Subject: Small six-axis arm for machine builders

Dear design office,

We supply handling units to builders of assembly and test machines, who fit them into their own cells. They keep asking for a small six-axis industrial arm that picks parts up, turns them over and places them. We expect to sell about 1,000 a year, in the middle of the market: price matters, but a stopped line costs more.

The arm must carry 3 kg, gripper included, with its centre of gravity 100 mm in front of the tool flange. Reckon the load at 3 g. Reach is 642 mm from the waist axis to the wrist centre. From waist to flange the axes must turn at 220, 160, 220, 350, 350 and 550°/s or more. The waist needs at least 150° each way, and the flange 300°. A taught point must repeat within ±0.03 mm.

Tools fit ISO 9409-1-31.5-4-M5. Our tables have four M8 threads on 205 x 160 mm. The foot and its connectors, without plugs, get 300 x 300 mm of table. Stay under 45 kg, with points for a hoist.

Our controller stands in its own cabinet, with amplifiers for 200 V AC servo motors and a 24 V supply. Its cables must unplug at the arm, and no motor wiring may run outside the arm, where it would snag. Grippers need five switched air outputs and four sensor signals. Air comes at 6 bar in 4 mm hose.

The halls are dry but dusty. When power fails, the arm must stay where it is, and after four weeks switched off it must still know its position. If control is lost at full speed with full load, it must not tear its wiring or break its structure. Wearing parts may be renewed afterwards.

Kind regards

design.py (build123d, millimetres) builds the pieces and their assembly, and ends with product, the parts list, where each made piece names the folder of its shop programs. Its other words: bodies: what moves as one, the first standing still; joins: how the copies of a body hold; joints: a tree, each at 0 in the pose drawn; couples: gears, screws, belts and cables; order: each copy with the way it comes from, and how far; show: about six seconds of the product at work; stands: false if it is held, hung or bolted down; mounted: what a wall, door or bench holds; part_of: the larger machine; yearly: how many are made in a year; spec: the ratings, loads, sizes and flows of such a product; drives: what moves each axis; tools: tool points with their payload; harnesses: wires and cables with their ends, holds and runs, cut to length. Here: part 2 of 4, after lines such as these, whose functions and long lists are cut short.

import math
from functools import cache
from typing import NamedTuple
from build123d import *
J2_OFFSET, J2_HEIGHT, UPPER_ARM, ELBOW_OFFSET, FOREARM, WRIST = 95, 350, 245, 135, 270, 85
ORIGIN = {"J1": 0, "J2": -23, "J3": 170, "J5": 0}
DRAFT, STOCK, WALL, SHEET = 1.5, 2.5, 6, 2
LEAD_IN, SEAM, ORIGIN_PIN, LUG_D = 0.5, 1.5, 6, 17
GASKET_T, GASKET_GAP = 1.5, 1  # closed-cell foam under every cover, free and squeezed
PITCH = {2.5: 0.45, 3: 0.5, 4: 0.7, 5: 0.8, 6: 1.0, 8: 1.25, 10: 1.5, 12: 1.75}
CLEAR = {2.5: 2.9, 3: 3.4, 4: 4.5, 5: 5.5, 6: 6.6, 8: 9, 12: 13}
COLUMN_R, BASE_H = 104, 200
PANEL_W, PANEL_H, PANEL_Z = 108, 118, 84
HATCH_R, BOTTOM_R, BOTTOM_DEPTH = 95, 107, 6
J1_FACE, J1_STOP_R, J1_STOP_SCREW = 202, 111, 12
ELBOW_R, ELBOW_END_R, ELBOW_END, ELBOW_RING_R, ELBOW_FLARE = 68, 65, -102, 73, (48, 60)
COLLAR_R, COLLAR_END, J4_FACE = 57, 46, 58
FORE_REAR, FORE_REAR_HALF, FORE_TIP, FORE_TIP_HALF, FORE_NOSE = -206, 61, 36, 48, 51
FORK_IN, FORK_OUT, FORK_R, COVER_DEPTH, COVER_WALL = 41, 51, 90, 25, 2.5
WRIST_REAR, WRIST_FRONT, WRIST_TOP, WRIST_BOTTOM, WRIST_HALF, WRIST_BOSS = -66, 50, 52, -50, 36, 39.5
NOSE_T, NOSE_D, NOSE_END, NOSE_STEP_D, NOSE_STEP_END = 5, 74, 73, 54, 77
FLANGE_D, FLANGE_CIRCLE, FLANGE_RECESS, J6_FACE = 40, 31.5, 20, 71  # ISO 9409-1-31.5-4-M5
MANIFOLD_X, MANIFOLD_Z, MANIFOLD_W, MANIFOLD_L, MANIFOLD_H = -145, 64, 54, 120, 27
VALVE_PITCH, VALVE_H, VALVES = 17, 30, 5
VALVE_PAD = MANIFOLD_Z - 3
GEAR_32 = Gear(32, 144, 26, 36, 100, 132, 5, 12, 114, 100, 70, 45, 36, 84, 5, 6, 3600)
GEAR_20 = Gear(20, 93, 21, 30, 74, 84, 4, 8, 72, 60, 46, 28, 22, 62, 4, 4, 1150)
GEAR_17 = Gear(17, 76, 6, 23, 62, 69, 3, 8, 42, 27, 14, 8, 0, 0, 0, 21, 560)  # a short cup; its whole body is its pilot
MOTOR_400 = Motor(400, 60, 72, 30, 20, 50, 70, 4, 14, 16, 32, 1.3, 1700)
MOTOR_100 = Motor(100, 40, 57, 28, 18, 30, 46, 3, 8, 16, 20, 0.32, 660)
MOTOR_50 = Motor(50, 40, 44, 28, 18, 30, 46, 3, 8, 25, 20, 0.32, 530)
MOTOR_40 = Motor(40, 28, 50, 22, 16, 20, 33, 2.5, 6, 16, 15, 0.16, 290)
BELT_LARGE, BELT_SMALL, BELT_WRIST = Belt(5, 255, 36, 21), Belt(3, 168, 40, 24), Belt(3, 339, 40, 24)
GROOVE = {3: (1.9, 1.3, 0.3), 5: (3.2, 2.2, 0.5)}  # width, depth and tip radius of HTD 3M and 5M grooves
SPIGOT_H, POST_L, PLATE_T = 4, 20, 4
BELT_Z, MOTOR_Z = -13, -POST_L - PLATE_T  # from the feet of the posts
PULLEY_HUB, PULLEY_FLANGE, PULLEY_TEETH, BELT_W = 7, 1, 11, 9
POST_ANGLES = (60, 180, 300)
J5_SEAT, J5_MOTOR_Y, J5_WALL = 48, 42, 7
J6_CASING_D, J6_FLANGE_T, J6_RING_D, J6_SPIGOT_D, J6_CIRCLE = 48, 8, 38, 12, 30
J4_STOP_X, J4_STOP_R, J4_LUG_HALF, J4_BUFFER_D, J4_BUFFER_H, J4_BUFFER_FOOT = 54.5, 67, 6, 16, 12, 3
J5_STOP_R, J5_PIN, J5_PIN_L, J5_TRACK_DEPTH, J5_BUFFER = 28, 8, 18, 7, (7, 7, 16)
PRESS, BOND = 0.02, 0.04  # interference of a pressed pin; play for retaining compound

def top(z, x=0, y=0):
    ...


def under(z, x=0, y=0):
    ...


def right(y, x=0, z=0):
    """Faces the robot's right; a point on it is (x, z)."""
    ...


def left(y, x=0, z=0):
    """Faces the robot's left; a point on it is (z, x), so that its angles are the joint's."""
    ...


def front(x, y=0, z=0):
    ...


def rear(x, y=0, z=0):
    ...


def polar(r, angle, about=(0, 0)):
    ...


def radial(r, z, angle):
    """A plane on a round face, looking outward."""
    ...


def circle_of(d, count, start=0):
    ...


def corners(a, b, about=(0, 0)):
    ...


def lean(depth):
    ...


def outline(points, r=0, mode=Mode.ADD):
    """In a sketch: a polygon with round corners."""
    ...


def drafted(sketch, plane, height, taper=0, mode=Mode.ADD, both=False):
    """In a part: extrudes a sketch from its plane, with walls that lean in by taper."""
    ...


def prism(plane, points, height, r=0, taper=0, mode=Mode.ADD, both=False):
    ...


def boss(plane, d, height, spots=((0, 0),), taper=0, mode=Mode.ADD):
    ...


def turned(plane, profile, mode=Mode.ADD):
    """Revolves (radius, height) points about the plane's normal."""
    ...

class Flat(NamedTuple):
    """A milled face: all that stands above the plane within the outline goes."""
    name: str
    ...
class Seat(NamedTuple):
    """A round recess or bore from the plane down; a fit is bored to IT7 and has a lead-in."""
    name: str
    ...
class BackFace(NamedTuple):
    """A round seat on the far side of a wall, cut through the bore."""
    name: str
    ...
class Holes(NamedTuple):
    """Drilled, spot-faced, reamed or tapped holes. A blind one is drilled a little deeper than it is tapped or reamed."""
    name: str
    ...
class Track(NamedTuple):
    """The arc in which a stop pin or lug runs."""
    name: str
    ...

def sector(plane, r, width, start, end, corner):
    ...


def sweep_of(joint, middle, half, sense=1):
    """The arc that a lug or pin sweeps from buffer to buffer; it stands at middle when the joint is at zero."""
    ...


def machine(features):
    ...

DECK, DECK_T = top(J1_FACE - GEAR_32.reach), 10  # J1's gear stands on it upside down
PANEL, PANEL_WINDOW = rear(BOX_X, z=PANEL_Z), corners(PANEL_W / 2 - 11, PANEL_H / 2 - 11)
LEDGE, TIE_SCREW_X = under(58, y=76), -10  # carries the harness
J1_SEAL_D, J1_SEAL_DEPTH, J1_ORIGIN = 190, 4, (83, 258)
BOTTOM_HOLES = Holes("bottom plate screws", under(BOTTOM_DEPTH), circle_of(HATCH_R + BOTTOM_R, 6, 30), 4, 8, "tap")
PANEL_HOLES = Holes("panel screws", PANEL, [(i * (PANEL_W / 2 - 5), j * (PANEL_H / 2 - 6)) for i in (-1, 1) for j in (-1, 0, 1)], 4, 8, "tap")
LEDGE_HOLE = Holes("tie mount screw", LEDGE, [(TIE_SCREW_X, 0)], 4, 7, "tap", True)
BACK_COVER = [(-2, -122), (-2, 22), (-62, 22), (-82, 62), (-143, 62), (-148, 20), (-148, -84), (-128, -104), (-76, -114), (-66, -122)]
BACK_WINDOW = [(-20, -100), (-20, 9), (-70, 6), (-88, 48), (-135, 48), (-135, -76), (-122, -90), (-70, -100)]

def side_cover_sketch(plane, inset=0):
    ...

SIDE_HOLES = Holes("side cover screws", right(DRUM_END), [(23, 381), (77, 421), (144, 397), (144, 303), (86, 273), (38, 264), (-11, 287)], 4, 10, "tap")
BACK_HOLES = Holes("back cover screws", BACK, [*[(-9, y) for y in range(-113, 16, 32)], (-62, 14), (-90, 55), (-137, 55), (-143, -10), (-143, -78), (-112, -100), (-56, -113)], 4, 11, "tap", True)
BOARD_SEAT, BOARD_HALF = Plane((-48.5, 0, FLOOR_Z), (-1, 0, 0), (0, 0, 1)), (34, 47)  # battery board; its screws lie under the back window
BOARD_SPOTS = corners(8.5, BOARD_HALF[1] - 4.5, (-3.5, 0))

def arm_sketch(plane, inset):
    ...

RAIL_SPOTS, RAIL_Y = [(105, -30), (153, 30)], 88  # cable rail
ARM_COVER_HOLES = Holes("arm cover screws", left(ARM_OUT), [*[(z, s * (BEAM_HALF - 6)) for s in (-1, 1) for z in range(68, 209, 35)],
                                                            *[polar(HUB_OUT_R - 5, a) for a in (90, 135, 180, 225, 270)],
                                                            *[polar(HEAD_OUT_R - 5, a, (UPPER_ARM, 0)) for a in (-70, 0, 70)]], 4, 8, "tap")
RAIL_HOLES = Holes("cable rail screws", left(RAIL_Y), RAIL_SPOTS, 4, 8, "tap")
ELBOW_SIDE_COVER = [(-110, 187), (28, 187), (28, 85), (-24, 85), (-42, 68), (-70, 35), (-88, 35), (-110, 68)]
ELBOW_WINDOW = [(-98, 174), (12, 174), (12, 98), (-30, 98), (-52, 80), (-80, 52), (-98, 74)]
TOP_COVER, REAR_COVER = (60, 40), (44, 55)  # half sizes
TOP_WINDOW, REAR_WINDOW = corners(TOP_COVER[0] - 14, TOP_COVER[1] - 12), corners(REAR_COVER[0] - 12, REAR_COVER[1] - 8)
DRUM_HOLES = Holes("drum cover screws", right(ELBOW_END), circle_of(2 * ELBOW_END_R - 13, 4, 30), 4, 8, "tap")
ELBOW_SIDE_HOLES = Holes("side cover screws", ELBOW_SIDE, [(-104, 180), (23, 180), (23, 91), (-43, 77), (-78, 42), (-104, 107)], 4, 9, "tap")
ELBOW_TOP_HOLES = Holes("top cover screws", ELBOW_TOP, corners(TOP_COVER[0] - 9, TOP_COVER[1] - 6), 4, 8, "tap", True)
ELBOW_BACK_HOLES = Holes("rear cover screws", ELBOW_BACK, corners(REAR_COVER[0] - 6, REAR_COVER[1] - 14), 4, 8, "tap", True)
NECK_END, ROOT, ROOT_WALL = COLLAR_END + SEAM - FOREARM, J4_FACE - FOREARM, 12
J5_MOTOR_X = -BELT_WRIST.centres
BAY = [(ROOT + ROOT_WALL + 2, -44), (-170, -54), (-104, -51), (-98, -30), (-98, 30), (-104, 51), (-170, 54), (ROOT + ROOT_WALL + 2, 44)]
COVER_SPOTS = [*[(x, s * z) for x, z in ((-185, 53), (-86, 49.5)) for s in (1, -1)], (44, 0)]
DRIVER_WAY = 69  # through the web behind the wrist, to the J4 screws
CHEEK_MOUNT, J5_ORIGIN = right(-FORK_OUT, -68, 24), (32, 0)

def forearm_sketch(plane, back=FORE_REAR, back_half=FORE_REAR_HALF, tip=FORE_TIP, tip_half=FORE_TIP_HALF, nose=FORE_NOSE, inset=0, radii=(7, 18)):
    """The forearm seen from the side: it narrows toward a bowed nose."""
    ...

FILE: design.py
@cache
def forearm_skin():
    flank = FORK_OUT + STOCK
    with BuildPart() as skin:
        drafted(forearm_sketch(right(0), inset=-lean(FORK_OUT)), right(0), flank, DRAFT, both=True)
        turned(front(0), [(0, NECK_END - 3 * STOCK), (COLLAR_R, NECK_END - STOCK + 0.5), (COLLAR_R, ROOT), (FORK_OUT - 1, FORE_REAR - 2), (FORK_OUT - 1, FORE_REAR + 5), (0, FORE_REAR + 5)])
        prism(right(0), corners(45, 7, (MANIFOLD_X - 8, VALVE_PAD - 3.5)), 44, 3, DRAFT, both=True)
        crest = J4_STOP_R + J4_BUFFER_D / 2 + 1
        prism(right(0), [(NECK_END - STOCK - 1, COLLAR_R - 8), (NECK_END - STOCK - 1, crest), (FORE_REAR + 1, crest), (FORE_REAR + 9, COLLAR_R - 8)],
              J4_LUG_HALF, 4, DRAFT, both=True)  # carries J4's buffers
        prism(right(flank + 1), BAY, flank + 1 - J5_MOTOR_Y - STOCK, 8, 2 * DRAFT, Mode.SUBTRACT)
        prism(right(flank, J5_MOTOR_X), corners(25, 24, (-2, 0)), flank - J5_MOTOR_Y + J5_WALL, 5, 2 * DRAFT, Mode.SUBTRACT)
    return skin.part


@cache
def forearm_room():
    with BuildPart() as room:
        boss(right(FORK_IN), 2 * FORK_R, 2 * FORK_IN)
        fillet(room.edges().filter_by(GeomType.CIRCLE), 3)
        well = GEAR_20.d / 2 - 2
        turned(rear(ROOT), [(0, -20), (GEAR_20.spigot / 2 - STOCK, -20), (GEAR_20.spigot / 2 - STOCK, STOCK), (well, STOCK), (well, 32), (0, 32)])
        boss(rear(20 - FORK_R), DRIVER_WAY, 33)
        mouth = FORK_OUT + STOCK
        prism(right(-mouth), BAY, J5_WALL - J5_MOTOR_Y - mouth, 8, DRAFT)  # the J5 motor's room, open to the right
        prism(right(-mouth), BAY, 15, 8, 2 * DRAFT)
    return room.part


FOREARM_ROOT_HOLES = Holes("J4 output screws", rear(ROOT), circle_of(GEAR_20.out_circle, GEAR_20.screws), CLEAR[GEAR_20.screw], ROOT_WALL, through=True)
J5_GEAR_HOLES = Holes("J5 gear screws", left(J5_SEAT), circle_of(GEAR_17.circle, GEAR_17.screws, 22.5), GEAR_17.screw, J5_SEAT - FORK_IN, "tap", True)
J5_PLATE_HOLES = Holes("J5 motor plate screws", left(J5_MOTOR_Y, J5_MOTOR_X), corners(31, 11), 4, J5_WALL, "tap", True)
TRUNNION_HOLES = Holes("trunnion screws", right(-FORK_OUT), circle_of(48, 4, 45), 3, FORK_OUT - FORK_IN, "tap", True)
RIGHT_COVER_HOLES = Holes("right cover screws", right(-FORK_OUT), COVER_SPOTS, 3, 7, "tap")
LEFT_COVER_HOLES = Holes("left cover screws", left(FORK_OUT), [(z, x) for x, z in COVER_SPOTS], 3, 7, "tap")
VALVE_SEAT = top(VALVE_PAD, MANIFOLD_X)
VALVE_PLATE_HOLES = Holes("valve plate screws", VALVE_SEAT, [(-46, -14), (-46, 10), (-46, 34)], 4, 7, "tap")
VALVE_EAR_HOLES = Holes("valve plate ear screws", VALVE_SEAT, [(31, -39), (31, 39)], 3, 6, "tap")
AIR_PORTS, LEAD_PORT = [(-16, -17), (-3, 17)], (-44, -34)
J4_BUFFER_HOLE = Holes("J4 buffer screws", right(-J4_LUG_HALF), [(J4_STOP_X - FOREARM, J4_STOP_R)], 3, 2 * J4_LUG_HALF, "tap", True)
J5_PIN_HOLE = Holes("J5 stop pin", right(-FORK_OUT), [(-J5_STOP_R, 0)], J5_PIN - PRESS, FORK_OUT - FORK_IN, "ream", True)
FOREARM_EARTH_HOLE = Holes("earth screw", left(J5_MOTOR_Y + STOCK, -168, -34), [(0, 0)], 4, J5_WALL + STOCK, "tap", True)
TRUNNION_D = 38
FOREARM_CUTS = [
    Flat("right cover face", right(-FORK_OUT), [(FORE_REAR - 2, -100), (100, -100), (100, 100), (FORE_REAR - 2, 100)], rise=4),
    RIGHT_COVER_HOLES, TRUNNION_HOLES, J5_PIN_HOLE,
    Holes("tie mount screw", CHEEK_MOUNT, LEDGE_HOLE.spots, 4, 7, "tap"),
    Holes("origin pin hole", right(-FORK_OUT), [polar(*J5_ORIGIN)], 4, FORK_OUT - FORK_IN, "ream", True),
    Seat("trunnion bore", right(-FORK_OUT), TRUNNION_D, FORK_OUT - FORK_IN + 1, True),
    Flat("left cover face", left(FORK_OUT), [(-100, FORE_REAR - 2), (100, FORE_REAR - 2), (100, 100), (-100, 100)], rise=4),
    Flat("J5 motor plate seat", left(J5_MOTOR_Y, J5_MOTOR_X), corners(39, 24, (0, -1.5)), 6.5, FORK_OUT - J5_MOTOR_Y),
    Seat("J5 gear seat", left(FORK_OUT), GEAR_17.d + 2, FORK_OUT - J5_SEAT),
    Seat("J5 gear pilot", left(J5_SEAT), GEAR_17.pilot, J5_SEAT - FORK_IN + 1, True),
    LEFT_COVER_HOLES, J5_GEAR_HOLES, J5_PLATE_HOLES, FOREARM_EARTH_HOLE,
    Flat("neck face", rear(NECK_END), corners(100, 100), rise=4),
    Seat("J4 output seat", rear(NECK_END), GEAR_20.d + 1, ROOT - NECK_END),
    Seat("J4 output pilot", rear(ROOT), GEAR_20.spigot, ROOT_WALL + 6, True),
    BackFace("J4 screw seat", rear(ROOT + ROOT_WALL), GEAR_20.out_circle + 10, 6),
    FOREARM_ROOT_HOLES,
    Flat("valve pad", VALVE_SEAT, corners(72, 90, (18, 0)), rise=5),
    Holes("air and lead ways", VALVE_SEAT, [*AIR_PORTS, LEAD_PORT], 14, 16, "spot face"),
    VALVE_PLATE_HOLES, VALVE_EAR_HOLES,
]


def make_forearm():
    with BuildPart() as forearm:
        add(forearm_skin())
        add(forearm_room(), mode=Mode.SUBTRACT)
        machine([*FOREARM_CUTS, J4_BUFFER_HOLE])
    return forearm.part


# ================================================================ wrist housing
WRIST_LID, WRIST_LID_HALF = top(WRIST_TOP, -9), (53, 29)
WRIST_WINDOW, WRIST_INSIDE = corners(WRIST_LID_HALF[0] - 14, WRIST_LID_HALF[1] - 8), WRIST_HALF - 6.5
J5_FACE, J5_WEB, J5_WELL_D = J5_SEAT - GEAR_17.reach, 6, GEAR_17.pilot + 3  # the gear reaches into a well in the left side
WRIST_LEDGE, WRIST_LEDGE_Y, WRIST_LEDGE_T = top(25), 22, 7  # one for the earth screw, one for the J6 lead's tie mount
WRIST_EARTH, WRIST_TIE = (-40, 15), (-26, -14)
BEARING_BORE, BEARING_D, BEARING_W = 25, 37, 7  # 6805


@cache
def wrist_housing_skin():
    nose, roof = WRIST_FRONT + STOCK + 1, WRIST_TOP + STOCK + 1
    with BuildPart() as skin:
        prism(right(0), [(nose, WRIST_BOTTOM - 1), (nose, roof), (WRIST_REAR - 1, roof), (WRIST_REAR - 1, -26), (-30, WRIST_BOTTOM - 1)], WRIST_HALF, 5, DRAFT, both=True)
        fillet([e for e in skin.edges() if abs(e.center().Y) > WRIST_HALF - 0.5], 3)
        for plane in (left(WRIST_HALF - 1), right(1 - WRIST_HALF)):
            boss(plane, 74, WRIST_BOSS + STOCK - WRIST_HALF + 1, taper=8)
            fillet(skin.edges(Select.NEW), 2)
        r = J5_WELL_D / 2 - STOCK
        turned(left(J5_FACE + 2), [(0, 0), (r - 2.5, 0), (r - 0.5, 2), (r, 20), (0, 20)], Mode.SUBTRACT)
    return skin.part


@cache
def wrist_housing_room():
    with BuildPart() as room:
        prism(right(0), [(WRIST_FRONT - 12, WRIST_BOTTOM + 5), (WRIST_FRONT - 12, WRIST_TOP - 6), (WRIST_REAR + 5, WRIST_TOP - 6), (WRIST_REAR + 5, -23), (-28, WRIST_BOTTOM + 5)],
              WRIST_INSIDE, 5, both=True)
        fillet([e for e in room.edges() if abs(e.center().Y) > WRIST_INSIDE - 0.5], 3)
        prism(front(WRIST_FRONT - 20), corners(26, 34), 42, 10)
        prism(WRIST_LID.offset(-10), WRIST_WINDOW, 32, 8)
        r = J5_WELL_D / 2 + 4
        turned(left(J5_FACE - J5_WEB), [(0, -1.5), (15.5, -1.5), (17, 0), (r - 3, 0), (r, 3), (r, 14), (0, 14)], Mode.SUBTRACT)
        for ledge in (corners(15, 12, (WRIST_EARTH[0] - 9.5, WRIST_LEDGE_Y)), corners(11, 13, (WRIST_TIE[0] + TIE_SCREW_X / 2, -WRIST_LEDGE_Y))):
            prism(WRIST_LEDGE, ledge, -WRIST_LEDGE_T, 3, mode=Mode.SUBTRACT)
    return room.part


NOSE_HOLES = Holes("nose ring screws", front(WRIST_FRONT), corners(24, 41), 4, 9, "tap")
WRIST_LID_HOLES = Holes("wrist cover screws", WRIST_LID, corners(WRIST_LID_HALF[0] - 9, WRIST_LID_HALF[1] - 6), 3, 8, "tap", True)
WRIST_DRIVE_HOLES = Holes("J5 output screws", left(J5_FACE), circle_of(GEAR_17.out_circle, GEAR_17.screws), CLEAR[4], J5_WEB + 2, through=True)
NOSE_DOWELS = Holes("nose ring dowels", front(WRIST_FRONT), [(-27.5, 32.5), (27.5, -32.5)], 4 - PRESS, 7, "ream")
WRIST_EARTH_HOLE = Holes("earth screw", WRIST_LEDGE, [WRIST_EARTH], 4, WRIST_LEDGE_T, "tap", True)
J5_TRACK = Track("J5 stop track", right(-WRIST_BOSS), J5_STOP_R, *sweep_of("J5", 180, math.degrees((J5_PIN / 2 + J5_BUFFER[2]) / J5_STOP_R)), J5_PIN + 1, J5_TRACK_DEPTH, 2.5)
WRIST_HOUSING_CUTS = [
    Flat("gear side", left(WRIST_BOSS), corners(80, 80), rise=4),
    Seat("J5 gear well", left(WRIST_BOSS), J5_WELL_D, WRIST_BOSS - J5_FACE),
    Seat("J5 output pilot", left(J5_FACE), GEAR_17.spigot, J5_WEB + 3, True),
    WRIST_DRIVE_HOLES,
    Flat("bearing side", right(-WRIST_BOSS), corners(80, 80), rise=4),
    Seat("cable way", right(-WRIST_BOSS), BEARING_D - 2, 12),
    Seat("bearing seat", right(-WRIST_BOSS), BEARING_D + BOND, BEARING_W + 1.5, True),
    Seat("J5 screw seat", right(J5_FACE - J5_WEB - 2), BEARING_D - 2, 2),
    J5_TRACK,
    Holes("origin pin hole", right(-WRIST_BOSS), [polar(J5_ORIGIN[0], J5_ORIGIN[1] + ORIGIN["J5"])], 4, 5, "ream"),
    Flat("nose face", front(WRIST_FRONT), corners(80, 100), rise=5),
    NOSE_HOLES, NOSE_DOWELS,
    Flat("cover face", WRIST_LID, corners(110, 80), rise=5),
    WRIST_LID_HOLES, WRIST_EARTH_HOLE,
    Holes("tie mount screw", WRIST_LEDGE, [(WRIST_TIE[0] + TIE_SCREW_X, WRIST_TIE[1])], 4, WRIST_LEDGE_T, "tap", True),
]


def make_wrist_housing():
    with BuildPart() as housing:
        add(wrist_housing_skin())
        add(wrist_housing_room(), mode=Mode.SUBTRACT)
        machine(WRIST_HOUSING_CUTS)
    return housing.part


# ================================================================ covers
XY = Plane.XY


def flat_cover(shape, holes, thickness=SHEET):
    """In a part: a sheet of that outline, with clearance for the screws."""
    extrude(shape, thickness)
    boss(XY, CLEAR[holes.d], thickness, holes.spots, mode=Mode.SUBTRACT)


def rounded(points, r):
    with BuildSketch() as shape:
        outline(points, r)
    return shape.sketch


def disc(d):
    with BuildSketch() as shape:
        Circle(d / 2)
    return shape.sketch


def make_shoulder_side_cover():
    with BuildPart() as cover:
        flat_cover(side_cover_sketch(XY), SIDE_HOLES)
    return cover.part


def make_shoulder_back_cover():
    with BuildPart() as cover:
        flat_cover(rounded(BACK_COVER, 6), BACK_HOLES)
    return cover.part


def make_upper_arm_cover():
    with BuildPart() as cover:
        flat_cover(arm_sketch(XY, 0), ARM_COVER_HOLES)
    return cover.part


DRUM_PLUG = Holes("blanking screw", top(SHEET), [(27, 31)], CLEAR[4], SHEET, through=True)


def make_elbow_drum_cover():
    with BuildPart() as cover:
        flat_cover(disc(2 * ELBOW_END_R - 2), DRUM_HOLES)
        DRUM_PLUG.cut()
    return cover.part


def make_elbow_side_cover():
    with BuildPart() as cover:
        flat_cover(rounded(ELBOW_SIDE_COVER, 6), ELBOW_SIDE_HOLES)
    return cover.part


def make_elbow_top_cover():
    with BuildPart() as cover:
        flat_cover(rounded(corners(*TOP_COVER), 6), ELBOW_TOP_HOLES)
    return cover.part


def make_elbow_rear_cover():
    with BuildPart() as cover:
        flat_cover(rounded(corners(*REAR_COVER), 6), ELBOW_BACK_HOLES)
    return cover.part


def make_wrist_cover():
    with BuildPart() as cover:
        flat_cover(rounded(corners(*WRIST_LID_HALF), 4), WRIST_LID_HOLES)
    return cover.part


def make_bottom_plate():
    with BuildPart() as plate:
        flat_cover(disc(2 * BOTTOM_R - 1), BOTTOM_HOLES)
    return plate.part


COVER_RIM, COVER_SEAT, COVER_SCALLOP = 5, 6, 9


def cover_shell(inset):
    """A short upright rim, then flanks that lean in to a flat crown."""
    crown = dict(back=-176, back_half=44, tip=29, tip_half=36, nose=39, radii=(7, 14))
    with BuildPart() as shell:
        loft([forearm_sketch(top(-inset), inset=inset - lean(inset)), forearm_sketch(top(COVER_RIM - inset / 2), inset=inset + 0.2),
              forearm_sketch(top(COVER_DEPTH - inset), **crown, inset=inset / 2)], ruled=True)
        fillet(shell.edges().group_by(Axis.Z)[-1], 6 - inset)
    return shell.part


@cache
def forearm_cover_skin():
    with BuildPart() as skin:
        add(cover_shell(0))
        boss(top(COVER_SEAT), COVER_SCALLOP, COVER_DEPTH, COVER_SPOTS, -2, Mode.SUBTRACT)
        boss(top(-1), CLEAR[3], COVER_DEPTH, COVER_SPOTS, mode=Mode.SUBTRACT)
    return skin.part


@cache
def forearm_cover_room():
    with BuildPart() as room:
        add(cover_shell(COVER_WALL))
        boss(top(-3), COVER_SCALLOP + 3, COVER_DEPTH + 3, COVER_SPOTS, -2, Mode.SUBTRACT)
    return room.part


def make_forearm_cover():
    with BuildPart() as cover:
        add(forearm_cover_skin())
        add(forearm_cover_room(), mode=Mode.SUBTRACT)
    return cover.part


# ================================================================ gaskets
def gasket(shape, window, holes):
    """Foam with a cover's outline, open over the window and closed round each screw."""
    with BuildSketch() as opening:
        add(window)
        with Locations(*holes.spots):
            Circle(holes.d / 2 + 3.5, mode=Mode.SUBTRACT)
    with BuildPart() as foam:
        with BuildSketch():
            add(shape)
            add(opening.faces().sort_by(SortBy.AREA)[-1], mode=Mode.SUBTRACT)
            with Locations(*holes.spots):
                Circle(holes.d / 2 + 0.15, mode=Mode.SUBTRACT)
        extrude(amount=GASKET_T)
    return foam.part


def make_bottom_gasket():
    return gasket(disc(2 * BOTTOM_R - 1), disc(2 * HATCH_R), BOTTOM_HOLES)


def make_panel_gasket():
    return gasket(rounded(corners(PANEL_W / 2, PANEL_H / 2), 5), rounded(PANEL_WINDOW, 8), PANEL_HOLES)


def make_shoulder_side_gasket():
    return gasket(side_cover_sketch(XY), side_cover_sketch(XY, 11), SIDE_HOLES)


def make_shoulder_back_gasket():
    return gasket(rounded(BACK_COVER, 6), rounded(BACK_WINDOW, 8), BACK_HOLES)


def make_upper_arm_gasket():
    return gasket(arm_sketch(XY, 0), arm_sketch(XY, 11), ARM_COVER_HOLES)


def make_elbow_drum_gasket():
    return gasket(disc(2 * ELBOW_END_R - 2), disc(2 * ELBOW_END_R - 10), DRUM_HOLES)


def make_elbow_side_gasket():
    return gasket(rounded(ELBOW_SIDE_COVER, 6), rounded(ELBOW_WINDOW, 8), ELBOW_SIDE_HOLES)


def make_elbow_top_gasket():
    return gasket(rounded(corners(*TOP_COVER), 6), rounded(TOP_WINDOW, 8), ELBOW_TOP_HOLES)


def make_elbow_rear_gasket():
    return gasket(rounded(corners(*REAR_COVER), 6), rounded(REAR_WINDOW, 8), ELBOW_BACK_HOLES)


def make_wrist_gasket():
    return gasket(rounded(corners(*WRIST_LID_HALF), 4), rounded(WRIST_WINDOW, 8), WRIST_LID_HOLES)


def make_forearm_gasket():
    return gasket(forearm_sketch(XY), forearm_sketch(XY, inset=5.5), RIGHT_COVER_HOLES)


# ================================================================ nose and tool flange
NOSE_PLATE, NOSE_BORE = (30, 48), FLANGE_D + 1
NOSE_H, NOSE_STEP_H, NOSE_LIP = NOSE_END - WRIST_FRONT, NOSE_STEP_END - WRIST_FRONT, J6_FACE - WRIST_FRONT
NOSE_SCREW_HOLES = Holes("screw holes", top(NOSE_T), NOSE_HOLES.spots, CLEAR[4], NOSE_T, through=True)
NOSE_DOWEL_HOLES = Holes("dowel holes", under(0), [(y, -z) for y, z in NOSE_DOWELS.spots], 4.02, NOSE_T, "ream", True)
J6_GEAR_HOLES = Holes("J6 gear screws", under(0), corners(14, 26), 3, 7.5, "tap")


def nose_plate_sketch():
    with BuildSketch() as plate:
        low, high, belly = corners(*NOSE_PLATE)[:2], corners(*NOSE_PLATE)[2:], NOSE_D / 2 + 1.2
        outline([*low, (belly, 0), *high, (-belly, 0)])
        fillet([v for v in plate.vertices() if abs(v.Y) < 1], NOSE_D / 2)
        fillet([v for v in plate.vertices() if abs(v.Y) > 40], 5)
    return plate.sketch


def make_nose_ring():
    r, step, bore = NOSE_D / 2, NOSE_STEP_D / 2, J6_CASING_D / 2
    with BuildPart() as ring:
        extrude(nose_plate_sketch(), NOSE_T)
        turned(XY, [(0, NOSE_T), (r, NOSE_T), (r, NOSE_H - 1), (r - 1, NOSE_H), (step, NOSE_H), (step, NOSE_STEP_H - 1), (step - 1, NOSE_STEP_H), (0, NOSE_STEP_H)])
        turned(XY, [(0, 0), (bore + LEAD_IN, 0), (bore, LEAD_IN), (bore, NOSE_LIP), (NOSE_BORE / 2, NOSE_LIP), (NOSE_BORE / 2, NOSE_STEP_H), (0, NOSE_STEP_H)], Mode.SUBTRACT)
        machine([NOSE_SCREW_HOLES, NOSE_DOWEL_HOLES, J6_GEAR_HOLES])
    return ring.part


FLANGE_H, FLANGE_RECESS_H, FLANGE_SCREW_SEAT = WRIST - J6_FACE, 6, 4
FLANGE_SPOTS = [polar(J6_CIRCLE / 2, a + b) for a in (0, 180, 270) for b in (-15, 15)]
FLANGE_CUTS = [  # ISO 9409-1-31.5-4-M5
    Holes("tool screws", top(FLANGE_H), circle_of(FLANGE_CIRCLE, 4, 45), 5, 8, "tap"),
    Holes("tool pin", top(FLANGE_H), [polar(FLANGE_CIRCLE / 2, 90)], 5, 8, "ream"),
    Holes("counterbores", top(FLANGE_H), FLANGE_SPOTS, 6, FLANGE_SCREW_SEAT, "spot face"),
    Holes("screw holes", top(FLANGE_H), FLANGE_SPOTS, CLEAR[3], FLANGE_H, through=True),
]


def make_tool_flange():
    r, recess, pilot, c = FLANGE_D / 2, FLANGE_RECESS / 2, J6_SPIGOT_D / 2, LEAD_IN
    floor = FLANGE_H - FLANGE_RECESS_H
    with BuildPart() as flange:
        turned(XY, [(pilot, c), (pilot + c, 0), (r - c, 0), (r, c), (r, FLANGE_H - c), (r - c, FLANGE_H), (recess + c, FLANGE_H), (recess, FLANGE_H - c), (recess, floor), (pilot, floor)])
        machine(FLANGE_CUTS)
    return flange.part


# ================================================================ belt stages
SET_SCREW, SET_SCREW_L, SHAFT_FLAT, SET_ANGLES = 4, 6, 0.5, (0, 90)
BELT_TRAVEL, POST_THREAD = 3, 8
GUIDE_FLANGE, GUIDE_L, GUIDE_WALL, GUIDE_TAPER = 3, {32: 72, 20: 61}, {32: 1.5, 20: 1.2}, {32: 0.7, 20: 0.55}
GUIDE_ROOT = 1  # the radius between tube and flange; the mouth's is one wall more, and the gear's bore is chamfered to clear it
BRACKET_T, BRACKET_R, BRACKET_W, BRACKET_FOOT, BRACKET_HEAD, TIE_NOTCH = 1.5, 1.5, 16, 11.2, 8, 7
BRACKET_X, BRACKET_SPOTS = {32: -19, 20: -10}, [(-7.8, -4.2), (-7.8, 4.2)]
BRACKETS = {"Large": (70, 10), "Small": (70, 3), "Short": (30, 10)}  # how far up the tie is, and the lean that brings the bundle on to the axis
# A pulley has a hub or a flange on one side; its mate faces the other way
PULLEYS = {"Large gear pulley": (BELT_LARGE, BELT_LARGE.large, GEAR_32.shaft, PULLEY_HUB), "Large motor pulley": (BELT_LARGE, BELT_LARGE.small, MOTOR_400.shaft, PULLEY_FLANGE),
           "Small gear pulley": (BELT_SMALL, BELT_SMALL.large, GEAR_20.shaft, PULLEY_HUB), "Small motor pulley": (BELT_SMALL, BELT_SMALL.small, MOTOR_100.shaft, PULLEY_FLANGE),
           "Wrist gear pulley": (BELT_WRIST, BELT_WRIST.large, GEAR_17.shaft, PULLEY_FLANGE)}


def collar_d(belt, teeth):
    return round(belt.tip(teeth) + 5.5)


def set_screw_z(collar):
    return -(PULLEY_TEETH + collar) / 2 if collar == PULLEY_HUB else 0


def set_screw_holes(belt, teeth, bore, collar):
    r = (collar_d(belt, teeth) if collar == PULLEY_HUB else belt.tip(teeth)) / 2
    return [Holes("set screw", radial(r, set_screw_z(collar), a), [(0, 0)], SET_SCREW, r - bore / 2 + 0.6, "tap", True) for a in SET_ANGLES]


def pulley(belt, teeth, bore, collar):
    """A bought HTD pulley; the middle of its teeth is z = 0."""
    r, tip, rim, half, c = bore / 2, belt.tip(teeth) / 2, collar_d(belt, teeth) / 2, PULLEY_TEETH / 2, LEAD_IN
    width, depth, tip_r = GROOVE[belt.pitch]
    root, crest = tip - depth + width / 2, math.degrees(math.asin((width / 2 + tip_r) / (tip - tip_r)))
    flank = polar(tip - tip_r, crest)[0]
    with BuildLine() as pitch:
        ThreePointArc((root, -width / 2), (tip - depth, 0), (root, width / 2))
        for s in (1, -1):
            Line((root, s * width / 2), (flank, s * width / 2))
            TangentArc((flank, s * width / 2), polar(tip, s * crest), tangent=(1, 0))
        CenterArc((0, 0), tip, crest, 360 / teeth - 2 * crest)
    with BuildPart() as wheel:
        with BuildSketch():
            make_face([edge.rotate(Axis.Z, 360 * k / teeth) for k in range(teeth) for edge in pitch.edges()])
        extrude(amount=half, both=True)
        boss(under(-half), 2 * rim, collar)
        turned(XY, [(0, -half - collar), (r + c, -half - collar), (r, c - half - collar), (r, half - c), (r + c, half), (0, half)], Mode.SUBTRACT)
        machine(set_screw_holes(belt, teeth, bore, collar))
    return wheel.part


def motor_spots(motor):
    return circle_of(motor.circle, 4 if motor.square > 40 else 2, 45)


def post_spots(gear):
    return [polar(gear.post_circle / 2, a) for a in POST_ANGLES]


def motor_holes(motor, x=0):
    return Holes("motor screws", top(PLATE_T, x), motor_spots(motor), motor.screw, PLATE_T, "tap", True)


def bracket_holes(gear):
    return Holes("cable bracket screws", top(PLATE_T, BRACKET_X[gear.size]), BRACKET_SPOTS, 3, PLATE_T, "tap", True)


def motor_plate(gear, motor, belt):
    """Stands on three posts behind the gear; its slots let it slide to tension the belt."""
    (x, y), half, edge = post_spots(gear)[0], motor.square / 2, gear.post_screw + 4
    side = [(-gear.post_circle / 2 - edge - 1, edge), (x - edge, y + edge), (x + edge, y + edge), (belt.centres + half + 1, half + 1)]
    with BuildPart() as plate:
        with BuildSketch():
            outline([*side, *[(u, -v) for u, v in side[::-1]]], 5)
            Circle(gear.bore / 2 + BELT_TRAVEL / 2, mode=Mode.SUBTRACT)
            with Locations((belt.centres, 0)):
                Circle(motor.boss / 2 + 0.2, mode=Mode.SUBTRACT)
            with Locations(*post_spots(gear)):
                SlotCenterToCenter(BELT_TRAVEL, CLEAR[gear.post_screw], mode=Mode.SUBTRACT)
        extrude(amount=PLATE_T)
        machine([motor_holes(motor, belt.centres), bracket_holes(gear)])
    return plate.part


def make_large_motor_plate():
    return motor_plate(GEAR_32, MOTOR_400, BELT_LARGE)


def make_small_motor_plate():
    return motor_plate(GEAR_20, MOTOR_100, BELT_SMALL)


def make_wrist_motor_plate():
    with BuildPart() as plate:
        with BuildSketch():
            RectangleRounded(41, 76, 6)
            Circle(MOTOR_50.boss / 2 + 0.2, mode=Mode.SUBTRACT)
            with Locations(*[(x, z) for z, x in J5_PLATE_HOLES.spots]):
                SlotCenterToCenter(BELT_TRAVEL, CLEAR[4], mode=Mode.SUBTRACT)
        extrude(amount=PLATE_T)
        motor_holes(MOTOR_50).cut()
    return plate.part

def ring(inner, outer, height, z=0):
    with BuildPart() as part:
        turned(top(z), [(inner / 2, 0), (outer / 2, 0), (outer / 2, height), (inner / 2, height)])
    return part.part


def guide_spots(gear):
    return [(gear.spigot / 2 - 6, 0), *[(x + BRACKET_X[gear.size], y) for x, y in BRACKET_SPOTS]]


def guide_holes(gear):
    return Holes("screw holes", top(GUIDE_FLANGE), guide_spots(gear), CLEAR[3], GUIDE_FLANGE, through=True)


def guide_sizes(gear):
    """Bore, tube and flange diameters, and the tube's length."""
    tube = gear.bore - 0.8
    return tube - 2 * GUIDE_WALL[gear.size], tube, gear.spigot - 1, GUIDE_L[gear.size]


def guide_bore(gear):
    bore, _, _, length = guide_sizes(gear)
    r = GUIDE_ROOT + GUIDE_WALL[gear.size]
    with BuildPart() as room:
        with BuildSketch(Plane.XZ):
            with BuildLine():
                bell = RadiusArc((bore / 2, GUIDE_FLANGE - r), (bore / 2 + r, GUIDE_FLANGE), r)
                Polyline(bell @ 1, (0, GUIDE_FLANGE), (0, LEAD_IN - length), (bore / 2 - GUIDE_TAPER[gear.size], LEAD_IN - length), bell @ 0)
            make_face()
        revolve(axis=Axis.Z)
    return room.part


def cable_guide(gear):
    """Turns with the output, and keeps the harness off the fast hollow shaft."""
    bore, tube, flange, length = guide_sizes(gear)
    mouth = bore / 2 - GUIDE_TAPER[gear.size]
    with BuildPart() as guide:
        turned(XY, [(0, LEAD_IN - length), (mouth, LEAD_IN - length), (mouth + LEAD_IN, -length), (tube / 2 - GUIDE_TAPER[gear.size], -length), (tube / 2, 0),
                    (flange / 2, 0), (flange / 2, GUIDE_FLANGE), (0, GUIDE_FLANGE)])
        fillet([e for e in guide.edges().filter_by(GeomType.CIRCLE) if abs(e.radius - tube / 2) < 0.1], GUIDE_ROOT)
        add(guide_bore(gear), mode=Mode.SUBTRACT)
        guide_holes(gear).cut()
    return guide.part


def make_large_cable_guide():
    return cable_guide(GEAR_32)


def make_small_cable_guide():
    return cable_guide(GEAR_20)


def bracket_face(size):
    """The face that the bundle lies on, at the tie; its y runs up the bracket."""
    tie, tilt = BRACKETS[size]
    return Plane(Rot(0, tilt, 0) * front(0, z=tie).location)


def cable_bracket(size):
    (tie, tilt), t = BRACKETS[size], BRACKET_T
    tip, heel = polar(tie + BRACKET_HEAD, 90 - tilt), (-t * math.tan(math.radians(45 - tilt / 2)), t)
    with BuildPart() as bracket:
        with BuildSketch(right(0)) as section:
            outline([(-BRACKET_FOOT, 0), (0, 0), tip, polar(t, 180 - tilt, tip), heel, (-BRACKET_FOOT, t)])
            fillet(section.vertices().sort_by_distance((0, 0))[0], BRACKET_R + t)
            fillet(section.vertices().sort_by_distance(heel)[0], BRACKET_R)
        extrude(amount=BRACKET_W / 2, both=True)
        boss(XY, CLEAR[3], t, BRACKET_SPOTS, mode=Mode.SUBTRACT)
        boss(bracket_face(size).offset(t), TIE_NOTCH, -3 * t, [(s * BRACKET_W / 2, 0) for s in (-1, 1)], mode=Mode.SUBTRACT)  # waist for the tie
    return bracket.part


def make_large_cable_bracket():
    return cable_bracket("Large")


def make_small_cable_bracket():
    return cable_bracket("Small")


def make_short_cable_bracket():
    return cable_bracket("Short")


HANGER_KNEE, HANGER_BEND, HANGER_R, HANGER_TIE, HANGER_HALF = (-53, -30), 45, 2, 13, 11  # where the tongue is bent, its angle and radius; on to the tie; half the head
HANGER_AXIS = Pos(*HANGER_KNEE, SHEET + HANGER_R)
HANGER_FACE = Plane(HANGER_AXIS * Rot(HANGER_BEND, 0, 0) * Pos(0, HANGER_TIE, -HANGER_R))  # the bundle lies on it, along its y


def hanger_sketch(tongue=0):
    (x, y), bar, head = HANGER_KNEE, BRACKET_W / 2, BRACKET_SPOTS[0][0] + 4.5
    with BuildSketch() as shape:
        outline([(head, -HANGER_HALF), (head, HANGER_HALF), (x + 3 * bar, HANGER_HALF), (x + 2 * bar, y - 3), (x + bar, y - 3), (x + bar, y + tongue),
                 (x - bar, y + tongue), (x - bar, y - BRACKET_W), (x + 3 * bar, y - BRACKET_W)])
        fillet([v for v in shape.vertices() if abs(v.Y - y - tongue) > 0.01], 1.5)
        with Locations(*BRACKET_SPOTS):
            Circle(CLEAR[3] / 2, mode=Mode.SUBTRACT)
        with Locations((-GEAR_20.post_circle / 2 - BRACKET_X[20], 0)):
            Circle(6, mode=Mode.SUBTRACT)  # the plate's screw stays in reach
    return shape.sketch


def make_cable_hanger():
    """Holds the harness on J4's fixed side. Its tongue aims the loop into the middle of the elbow."""
    with BuildPart() as hanger:
        extrude(hanger_sketch(), SHEET)
        revolve(hanger.faces().sort_by_distance((*HANGER_KNEE, SHEET / 2))[0], Axis(HANGER_AXIS.position, (1, 0, 0)), HANGER_BEND)
        prism(HANGER_FACE, corners(BRACKET_W / 2, (BRACKET_HEAD + HANGER_TIE) / 2, (0, (BRACKET_HEAD - HANGER_TIE) / 2)), -SHEET)
        boss(HANGER_FACE, TIE_NOTCH, -SHEET, [(s * BRACKET_W / 2, 0) for s in (-1, 1)], mode=Mode.SUBTRACT)  # waist for the tie
    return hanger.part


RAIL_TIES = (66, 192)
RAIL_MIDDLE = sum(RAIL_TIES) / 2  # where the two halves of the harness are plugged together


def make_cable_rail():
    with BuildPart() as rail:
        with BuildSketch() as shape:
            outline(corners(RAIL_MIDDLE - RAIL_TIES[0] + 7, 5, (RAIL_MIDDLE, 0)), 2)
            for u, v in RAIL_SPOTS:
                outline(corners(6, abs(v) / 2 + 3, (u, v / 2 + math.copysign(3, v))), 3)
        flat_cover(shape.sketch, RAIL_HOLES)
    return rail.part


TRUNNION_FLANGE_D, TRUNNION_FLANGE_T, TRUNNION_BORE, TRUNNION_SHOULDER_D, TRUNNION_MOUTH = 56, 3, 18, 28, 1.5
TRUNNION_PILOT, TRUNNION_SHOULDER = FORK_OUT - FORK_IN, FORK_OUT - WRIST_BOSS + 0.5
TRUNNION_SCREW_HOLES = Holes("screw holes", top(TRUNNION_FLANGE_T), TRUNNION_HOLES.spots, CLEAR[3], TRUNNION_FLANGE_T, through=True)
TRUNNION_JACKS = Holes("jacking holes", top(TRUNNION_FLANGE_T), circle_of(47, 2, 90), 3, TRUNNION_FLANGE_T, "tap", True)
TRUNNION_END = -TRUNNION_SHOULDER - BEARING_W
TRUNNION_PROFILE = [(BEARING_BORE / 2 - LEAD_IN, TRUNNION_END), (BEARING_BORE / 2 + 0.007, TRUNNION_END + LEAD_IN), (BEARING_BORE / 2 + 0.007, -TRUNNION_SHOULDER),  # m5
                    (TRUNNION_SHOULDER_D / 2, -TRUNNION_SHOULDER), (TRUNNION_SHOULDER_D / 2, -TRUNNION_PILOT), (TRUNNION_D / 2 - LEAD_IN, -TRUNNION_PILOT),
                    (TRUNNION_D / 2 - 0.015, LEAD_IN - TRUNNION_PILOT), (TRUNNION_D / 2 - 0.015, 0), (TRUNNION_FLANGE_D / 2, 0), (TRUNNION_FLANGE_D / 2, TRUNNION_FLANGE_T)]


def make_wrist_trunnion():
    """Carries the wrist's support bearing; the J6 leads pass through it."""
    r, c = TRUNNION_BORE / 2, TRUNNION_MOUTH
    with BuildPart() as trunnion:
        turned(XY, [*TRUNNION_PROFILE, (r + c, TRUNNION_FLANGE_T), (r, TRUNNION_FLANGE_T - c), (r, TRUNNION_END + c), (r + c, TRUNNION_END)])
        machine([TRUNNION_SCREW_HOLES, TRUNNION_JACKS])
    return trunnion.part


LINER_BORE, LINER_FLANGE_D, LINER_FLANGE_T, LINER_END = 15, 24, 2, TRUNNION_END - TRUNNION_FLANGE_T - 1
LINER_OUTSIDE = [(TRUNNION_BORE / 2 - 0.3, LINER_END), (TRUNNION_BORE / 2 + 0.04, LINER_END + 0.6), (TRUNNION_BORE / 2 + 0.04, 0), (LINER_FLANGE_D / 2, 0)]
LINER_INNER_MOUTH = [(LINER_BORE / 2 + r, LINER_END + z) for r, z in ((0.9, 0), (0.3, 0.7), (0, 2))]
LINER_OUTER_MOUTH = [(LINER_BORE / 2 + r, LINER_FLANGE_T - z) for r, z in ((2, 0), (0.6, 0.9), (0, 2.5))]


def make_trunnion_liner():
    """Keeps the J6 lead off the trunnion's steel."""
    with BuildPart() as liner:
        turned(XY, [*LINER_OUTSIDE, (LINER_FLANGE_D / 2, LINER_FLANGE_T), *LINER_OUTER_MOUTH, *LINER_INNER_MOUTH[::-1]])
    return liner.part


# ================================================================ connector panel and battery board
SOCKET_SPOTS, SOCKET_D, SOCKET_BACK = [(-18, -24), (18, 24)], 33, 14  # 60 apart, for coupling rings of 48
UNION_SPOTS, UNION_D, UNION_BACK = [(28, -36), (28, -16)], 12, 18
SOCKET_FLAT, SOCKET_KEYS = 15.7, {"Power": (90, 200), "Signal": (90, 320)}  # keyed apart, so that neither takes the other's plug
EARTH_HOLE, LUG_T = Holes("earth stud", top(SHEET), [(-30, 30)], CLEAR[4], SHEET, through=True), 0.8
BOARD_T, BOARD_CORNER, STANDOFF_H = 1.6, 4, 12
CELL_SPOTS = [(21.5, 17.7 * k) for k in (-1.5, -0.5, 0.5, 1.5)]  # plus contacts of four holders; their AA cells count as parts of the board
HOLDER_PEGS = [(-2.75, -6), (-49.2, 6)]


def make_connector_panel():
    with BuildPart() as panel:
        flat_cover(rounded(corners(PANEL_W / 2, PANEL_H / 2), 5), PANEL_HOLES)
        boss(XY, SOCKET_D + 0.4, SHEET, SOCKET_SPOTS, mode=Mode.SUBTRACT)
        for x, y in SOCKET_SPOTS:
            prism(XY, corners(8, 1, (x, y + SOCKET_FLAT + 1.2)), SHEET)  # the flat keeps the socket from turning
        boss(XY, UNION_D + 0.4, SHEET, UNION_SPOTS, mode=Mode.SUBTRACT)
        EARTH_HOLE.cut()
    return panel.part


def make_battery_board():
    with BuildPart() as board:
        prism(XY, corners(*BOARD_HALF), BOARD_T, BOARD_CORNER)
        boss(XY, 3.2, BOARD_T, BOARD_SPOTS, mode=Mode.SUBTRACT)
        boss(XY, 2.64, BOARD_T, [(x + u, y + v) for x, y in CELL_SPOTS for u, v in HOLDER_PEGS], mode=Mode.SUBTRACT)
    return board.part


# ================================================================ valve set
STATIONS = [(k - VALVES / 2) * VALVE_PITCH for k in range(VALVES + 1)]  # the first takes the air take-off block
GALLERIES, GALLERY_Z, VALVE_STEP = (-16, 0, 16), 13, 19  # return, supply and pilot exhaust
VALVE_SPOTS = [(-23.2, -4), (23.2, 4)]
MANIFOLD_FIXING = Holes("plate screws", under(0), corners(8, 34), 3, 7, "tap")
MANIFOLD_AIR = Holes("air inlets", under(0), [(x, -y) for x, y in AIR_PORTS], 5, 10, "tap")
VALVE_HOLES = Holes("valve screws", top(MANIFOLD_H), [(x, y + station) for station in STATIONS for x, y in VALVE_SPOTS], 2.5, 7.5, "tap")
GALLERY_ENDS = [Holes("gallery plugs", right(-MANIFOLD_L / 2), [(x, GALLERY_Z) for x in GALLERIES], 10, 9, "tap", True),
                Holes("gallery plugs", left(MANIFOLD_L / 2), [(GALLERY_Z, x) for x in GALLERIES], 10, 9, "tap", True)]
MANIFOLD_CUTS = [
    *GALLERY_ENDS,
    Holes("end screws", GALLERY_ENDS[0].plane, corners(23, 9.5, (0, MANIFOLD_H / 2)), 3, 6, "tap"),
    Holes("end screws", GALLERY_ENDS[1].plane, corners(9.5, 23, (MANIFOLD_H / 2, 0)), 3, 6, "tap"),
    Holes("valve ports", top(MANIFOLD_H), [(x, y) for y in STATIONS for x in GALLERIES], 3, MANIFOLD_H - GALLERY_Z),
    VALVE_HOLES, MANIFOLD_FIXING, MANIFOLD_AIR,
]
VALVE_PLATE_T, GROMMET_HOLE, COUNTERSINK = MANIFOLD_Z - VALVE_PAD, 9, 6.8


def make_valve_manifold():
    with BuildPart() as manifold:
        prism(XY, corners(MANIFOLD_W / 2, MANIFOLD_L / 2), MANIFOLD_H)
        boss(GALLERY_ENDS[0].plane, GALLERY_ENDS[0].drill, -MANIFOLD_L, GALLERY_ENDS[0].spots, mode=Mode.SUBTRACT)
        machine(MANIFOLD_CUTS)
    return manifold.part


def valve_plate_sketch():
    with BuildSketch() as shape:
        side = [(-53, 44), (36, 44), (36, 34), (23, 34)]
        outline([*side, *[(x, -y) for x, y in side[::-1]]], 4)
        for spots, d in ((VALVE_PLATE_HOLES.spots, CLEAR[4]), (VALVE_EAR_HOLES.spots, CLEAR[3]), (AIR_PORTS, 12), ([LEAD_PORT], GROMMET_HOLE)):
            with Locations(*spots):
                Circle(d / 2, mode=Mode.SUBTRACT)
    return shape.sketch


def make_valve_plate():
    with BuildPart() as plate:
        extrude(valve_plate_sketch(), VALVE_PLATE_T)
        with Locations(*MANIFOLD_FIXING.places()):
            CounterSinkHole(CLEAR[3] / 2, COUNTERSINK / 2, counter_sink_angle=90)
    return plate.part


# ================================================================ bought: gears, motors and belts
GEAR_BACK, SEAL_W, SLIP = 8, 3, 0.02


def tapped(holes):
    """A bought unit's tapped holes, as product lists them."""
    return [{"male": False, "d": holes.d, "pitch": PITCH[holes.d], "from": list(a.position), "to": list(b.position)} for a, b in zip(holes.places(), holes.places(-holes.depth))]


def thread(d, pitch, start, end, male=True):
    return [{"male": male, "d": d, "pitch": pitch, "from": [0, 0, start], "to": [0, 0, end]}]


def shaft_flats(d, z):
    for angle in SET_ANGLES:
        prism(radial(d / 2 - SHAFT_FLAT, z, angle), corners(3, d / 2), 2, mode=Mode.SUBTRACT)


def post_holes(gear):
    return Holes("post screws", under(-gear.pilot_h), post_spots(gear), gear.post_screw, 11, "tap", True)


def output_holes(gear):
    return Holes("output screws", top(gear.reach), circle_of(gear.out_circle, gear.screws), gear.screw, 12, "tap", True)


def guide_seat(gear, inverted):
    """An inverted gear stands on its ring and turns its casing; its input shaft comes out through the ring."""
    return Holes("cable guide screws", under(-gear.pilot_h) if inverted else top(gear.reach + SPIGOT_H), guide_spots(gear), 3, 9, "tap", True)


def casing_taps(gear, inverted):
    return [guide_seat(gear, inverted) if inverted else post_holes(gear)]


def ring_taps(gear, inverted):
    return [output_holes(gear)] if inverted else [output_holes(gear), guide_seat(gear, inverted)]


def flexspline(gear, inverted):
    """The hat-shaped flexspline with its cover."""
    hole, pilot, cup = gear.shaft / 2 + 0.05, (gear.pilot - SLIP) / 2, gear.size * 1.27
    mouth = [(hole, 0), (gear.bore / 2, 0), (gear.bore / 2, GUIDE_ROOT - gear.pilot_h), (gear.bore / 2 + GUIDE_ROOT, -gear.pilot_h)] if inverted else [(hole, -gear.pilot_h)]
    with BuildPart() as part:
        turned(XY, [*mouth, (pilot, -gear.pilot_h), (pilot, 0), (gear.d / 2, 0), (gear.d / 2, GEAR_BACK), (cup, GEAR_BACK), (cup, gear.reach - 9),
                    (cup - 1, gear.reach - 9), (cup - 1, GEAR_BACK), (hole, GEAR_BACK)])
        boss(XY, CLEAR[gear.screw], GEAR_BACK, circle_of(gear.circle, gear.screws), mode=Mode.SUBTRACT)
        machine(casing_taps(gear, inverted))
    return part.part


def output_bearing(gear):
    r = gear.ring / 2 + 0.03
    with BuildPart() as part:
        turned(XY, [(r, GEAR_BACK), (gear.d / 2, GEAR_BACK), (gear.d / 2, gear.height), (r + 2, gear.height), (r + 2, gear.height - SEAL_W), (r, gear.height - SEAL_W)])
        boss(XY, CLEAR[gear.screw], gear.height, circle_of(gear.circle, gear.screws), mode=Mode.SUBTRACT)
    return part.part


def circular_spline(gear, inverted):
    hole, spigot, teeth, face = gear.shaft / 2 + 0.05, (gear.spigot - SLIP) / 2, gear.size * 1.27 + 0.2, gear.reach
    mouth = [(hole, face + SPIGOT_H)] if inverted else [(gear.bore / 2 + GUIDE_ROOT, face + SPIGOT_H), (gear.bore / 2, face + SPIGOT_H - GUIDE_ROOT), (gear.bore / 2, face), (hole, face)]
    with BuildPart() as part:
        turned(XY, [(teeth, GEAR_BACK + 0.3), (gear.ring / 2, GEAR_BACK + 0.3), (gear.ring / 2, face), (spigot, face), (spigot, face + SPIGOT_H), *mouth,
                    (hole, face - 8), (teeth, face - 8)])
        machine(ring_taps(gear, inverted))
    return part.part


def wave_generator(gear, inverted):
    r, cam, face = (gear.shaft - SLIP) / 2, gear.size * 1.27 - 1.2, gear.reach
    belt, inward = (face + DECK_T - BELT_Z, -1) if inverted else (BELT_Z - gear.pilot_h, 1)
    low, high = sorted((belt - inward * PULLEY_TEETH / 2, 0.3 if inverted else face - 0.3))
    with BuildPart() as part:
        turned(XY, [(gear.bore / 2, low), (r, low), (r, face - 19), (cam, face - 19), (cam, face - 9), (r, face - 9), (r, high), (gear.bore / 2, high)])
        shaft_flats(gear.shaft, belt - inward * set_screw_z(PULLEY_HUB))
    return part.part


J5_OUTPUT_HOLES = Holes("output screws", top(GEAR_17.reach), WRIST_DRIVE_HOLES.spots, 4, 9, "tap", True)
J5_BELT_Y = 62.5


def j5_casing():
    gear = GEAR_17
    hole, cup, pilot, end = gear.shaft / 2 + 0.05, gear.ring / 2 + 0.03, (gear.pilot - SLIP) / 2, gear.pilot_h
    with BuildPart() as part:
        turned(XY, [(hole, -gear.height), (gear.d / 2, -gear.height), (gear.d / 2, 0), (pilot, 0), (pilot, end), (cup + 2, end), (cup + 2, end - SEAL_W), (cup, end - SEAL_W),
                    (cup, 0), (hole, 0)])
        boss(XY, CLEAR[gear.screw], -gear.height, J5_GEAR_HOLES.spots, mode=Mode.SUBTRACT)
        prism(XY, corners(2, 20, (gear.d / 2, 0)), -gear.height, mode=Mode.SUBTRACT)  # clears the cover's front screw
    return part.part


def j5_output():
    with BuildPart() as part:
        boss(top(0.3), GEAR_17.ring, GEAR_17.reach - 0.3)
        boss(XY, GEAR_17.ring - 2, 11, mode=Mode.SUBTRACT)
        boss(top(GEAR_17.reach), GEAR_17.spigot - SLIP, 3)
        J5_OUTPUT_HOLES.cut()
    return part.part


def j5_wave_generator():
    belt = J5_SEAT - J5_BELT_Y
    with BuildPart() as part:
        boss(top(0.5), GEAR_17.ring - 2.4, 7)
        boss(top(1), GEAR_17.shaft - SLIP, belt - PULLEY_TEETH / 2 - 1)
        shaft_flats(GEAR_17.shaft, belt)
    return part.part


J6_MOTOR_HOLES = Holes("motor screws", under(-J6_FLANGE_T), [(x, -y) for x, y in motor_spots(MOTOR_40)], MOTOR_40.screw, 7, "tap", True)
J6_OUTPUT_HOLES = Holes("flange screws", top(NOSE_LIP), FLANGE_SPOTS, 3, 8, "tap", True)


def j6_casing():
    with BuildPart() as part:
        prism(XY, corners(J6_CASING_D / 2 + 0.5, 32), -J6_FLANGE_T, 9)
        boss(XY, J6_CASING_D - SLIP, NOSE_LIP - SEAL_W - 0.3)
        boss(XY, J6_RING_D + 0.06, NOSE_LIP, mode=Mode.SUBTRACT)
        boss(XY, MOTOR_40.boss + SLIP, -J6_FLANGE_T, mode=Mode.SUBTRACT)
        boss(XY, CLEAR[3], -J6_FLANGE_T, J6_GEAR_HOLES.spots, mode=Mode.SUBTRACT)
        J6_MOTOR_HOLES.cut()
    return part.part


def j6_seal():
    """As it is sold: its rim is larger than the bore, and its lip smaller than the shaft."""
    rim, lip = J6_CASING_D / 2 + 0.12, J6_RING_D / 2 - 0.4
    with BuildPart() as part:
        turned(XY, [(lip + 1.2, 0), (rim, 0), (rim, SEAL_W), (lip + 1.2, SEAL_W), (lip, 0.8)])
    return part.part


def j1_seal():
    """Its lip leans outward, and runs on the shoulder's sole."""
    r, lip = J1_SEAL_D / 2 + 0.12, J1_FACE - BASE_H + J1_SEAL_DEPTH + 0.5
    with BuildPart() as part:
        turned(XY, [(r - 5, 0), (r, 0), (r, J1_SEAL_DEPTH), (r - 3, J1_SEAL_DEPTH), (r, lip - 0.7), (r - 0.8, lip), (r - 5, J1_SEAL_DEPTH)])
    return part.part


PLUG_H = 7


def blanking_plug():
    r = DRIVER_WAY / 2
    with BuildPart() as part:
        turned(XY, [(r - 4, 0), (r - 0.5, 0), (r + 0.5, 1.5), (r + 0.5, PLUG_H), (0, PLUG_H), (0, PLUG_H - 3), (r - 4, PLUG_H - 3)])
    return part.part


def stop_buffer(track, width, height, length):
    """A straight block, as it lies bent in its track."""
    half = math.degrees(length / 2 / track.r)
    with BuildPart() as part:
        extrude(sector(XY, track.r, width, -half, half, track.corner + (width - track.width) / 2), height, dir=XY.z_dir)
    return part.part


def buffer_block(width, height, length):
    with BuildPart() as part:
        prism(XY, corners(width / 2, length / 2), height)
    return part.part


def round_buffer():
    r, seat = J4_BUFFER_D / 2, 3.1
    with BuildPart() as part:
        turned(XY, [(CLEAR[3] / 2, 0), (r, 0), (r, J4_BUFFER_H - 1), (r - 1, J4_BUFFER_H), (seat, J4_BUFFER_H), (seat, J4_BUFFER_FOOT), (CLEAR[3] / 2, J4_BUFFER_FOOT)])
    return part.part


PULL_THREAD = Holes("pulling thread", top(J5_PIN_L), [(0, 0)], 5, 8, "tap")  # ISO 8735


def dowel_pin(d, length, taps=()):
    r, c = d / 2, d / 10
    with BuildPart() as part:
        turned(XY, [(0, 0), (r - c / 2, 0), (r, c), (r, length - c), (r - c / 2, length), (0, length)])
        machine(taps)
    return part.part


def j6_output():
    with BuildPart() as part:
        boss(top(0.3), J6_RING_D, NOSE_LIP - 0.3)
        boss(XY, J6_RING_D - 2, 10, mode=Mode.SUBTRACT)
        boss(top(NOSE_LIP), J6_SPIGOT_D - SLIP, FLANGE_H - FLANGE_RECESS_H - 1)
        J6_OUTPUT_HOLES.cut()
    return part.part


def d_flat(z, length, play=0, mode=Mode.SUBTRACT):
    """In a part: the flat by which the J6 motor's shaft drives its wave generator."""
    prism(top(z, MOTOR_40.shaft / 2 - SHAFT_FLAT + play), corners(1, 3, (1, 0)), length, mode=mode)


def j6_wave_generator():
    with BuildPart() as part:
        add(ring(MOTOR_40.shaft + SLIP, J6_RING_D - 2.4, 7.5, 0.5))
        d_flat(0.5, 7.5, SLIP, Mode.ADD)
    return part.part


MOTOR_FLANGE, SOCKET_H = 5, 7


def motor_case(motor, z, length):
    """In a part: a length of the square case, its corners fluted for the screws."""
    flute = motor.circle / 2 / math.sqrt(2) - motor.screw
    with BuildSketch(top(z)) as case:
        Rectangle(motor.square, motor.square)
        with Locations(*corners(flute + 10, flute + 10)):
            RectangleRounded(20, 20, motor.screw, mode=Mode.SUBTRACT)
    extrude(case.sketch, -length)


def socket(plane, across, along):
    """In a part: a shrouded header whose mouth is the plane."""
    prism(plane, corners(across / 2 + 1, along / 2 + 1), -SOCKET_H)
    prism(plane, corners(across / 2, along / 2), 0.8 - SOCKET_H, mode=Mode.SUBTRACT)


def motor_sockets(motor):
    """The mouths of the power and the encoder socket."""
    return [Plane((0, motor.square / 2 + SOCKET_H, z), (1, 0, 0), (0, 1, 0)) for z in (8 - motor.stator, -motor.stator - motor.brake - motor.encoder / 2)]


def stator(motor):
    with BuildPart() as part:
        prism(XY, corners(motor.square / 2, motor.square / 2), -MOTOR_FLANGE, motor.screw)
        motor_case(motor, 0, motor.stator)
        boss(XY, motor.boss, 2.5)
        boss(XY, CLEAR[motor.screw], -MOTOR_FLANGE, motor_spots(motor), mode=Mode.SUBTRACT)
        boss(top(3), motor.shaft + 0.06, -motor.stator - 3, mode=Mode.SUBTRACT)
        boss(top(-9), motor.rotor + 1, -motor.stator, mode=Mode.SUBTRACT)
        socket(motor_sockets(motor)[0], 10.3, 7.3)
    return part.part


def rotor(motor):
    with BuildPart() as part:
        boss(top(motor.shaft_length), motor.shaft - SLIP, -motor.shaft_length - motor.stator - motor.brake - 8)
        boss(top(-9.3), motor.rotor, 9.6 - motor.stator)
        if motor is MOTOR_40:
            d_flat(motor.shaft_length, -9)
        else:
            shaft_flats(motor.shaft, motor.shaft_length - 5)
    return part.part


def brake(motor):
    with BuildPart() as part:
        motor_case(motor, -motor.stator, motor.brake)
        boss(top(-motor.stator), motor.shaft + 0.06, -motor.brake, mode=Mode.SUBTRACT)
    return part.part


def encoder(motor):
    with BuildPart() as part:
        motor_case(motor, -motor.stator - motor.brake, motor.encoder)
        boss(top(-motor.stator - motor.brake), motor.shaft + 1, -9, mode=Mode.SUBTRACT)
        socket(motor_sockets(motor)[1], 10.2, 5.4)
    return part.part


def timing_belt(belt):
    large, small = belt.tip(belt.large) / 2, belt.tip(belt.small) / 2
    angle = math.degrees(math.acos((large - small) / belt.centres))
    with BuildPart() as part:
        with BuildSketch():
            for back, mode in ((0.3 * belt.pitch + 0.2, Mode.ADD), (0.02, Mode.SUBTRACT)):
                with BuildLine():
                    a = CenterArc((0, 0), large + back, angle, 360 - 2 * angle)
                    b = CenterArc((belt.centres, 0), small + back, -angle, 2 * angle)
                    Line(a @ 1, b @ 0)
                    Line(b @ 1, a @ 0)
                make_face(mode=mode)
        extrude(amount=BELT_W / 2, both=True)
    return part.part


# ================================================================ bought: screws, fittings and valves
CAP_HEAD = {2.5: (4.5, 2), 3: (5.5, 2.5), 4: (7, 3), 5: (8.5, 4), 8: (13, 6), 12: (18, 10)}  # head and key sizes
NUT_H = 3.2  # ISO 4032 M4


def hexagon(plane, across, height, mode=Mode.ADD):
    prism(plane, circle_of(across / math.cos(math.radians(30)), 6), height, mode=mode)
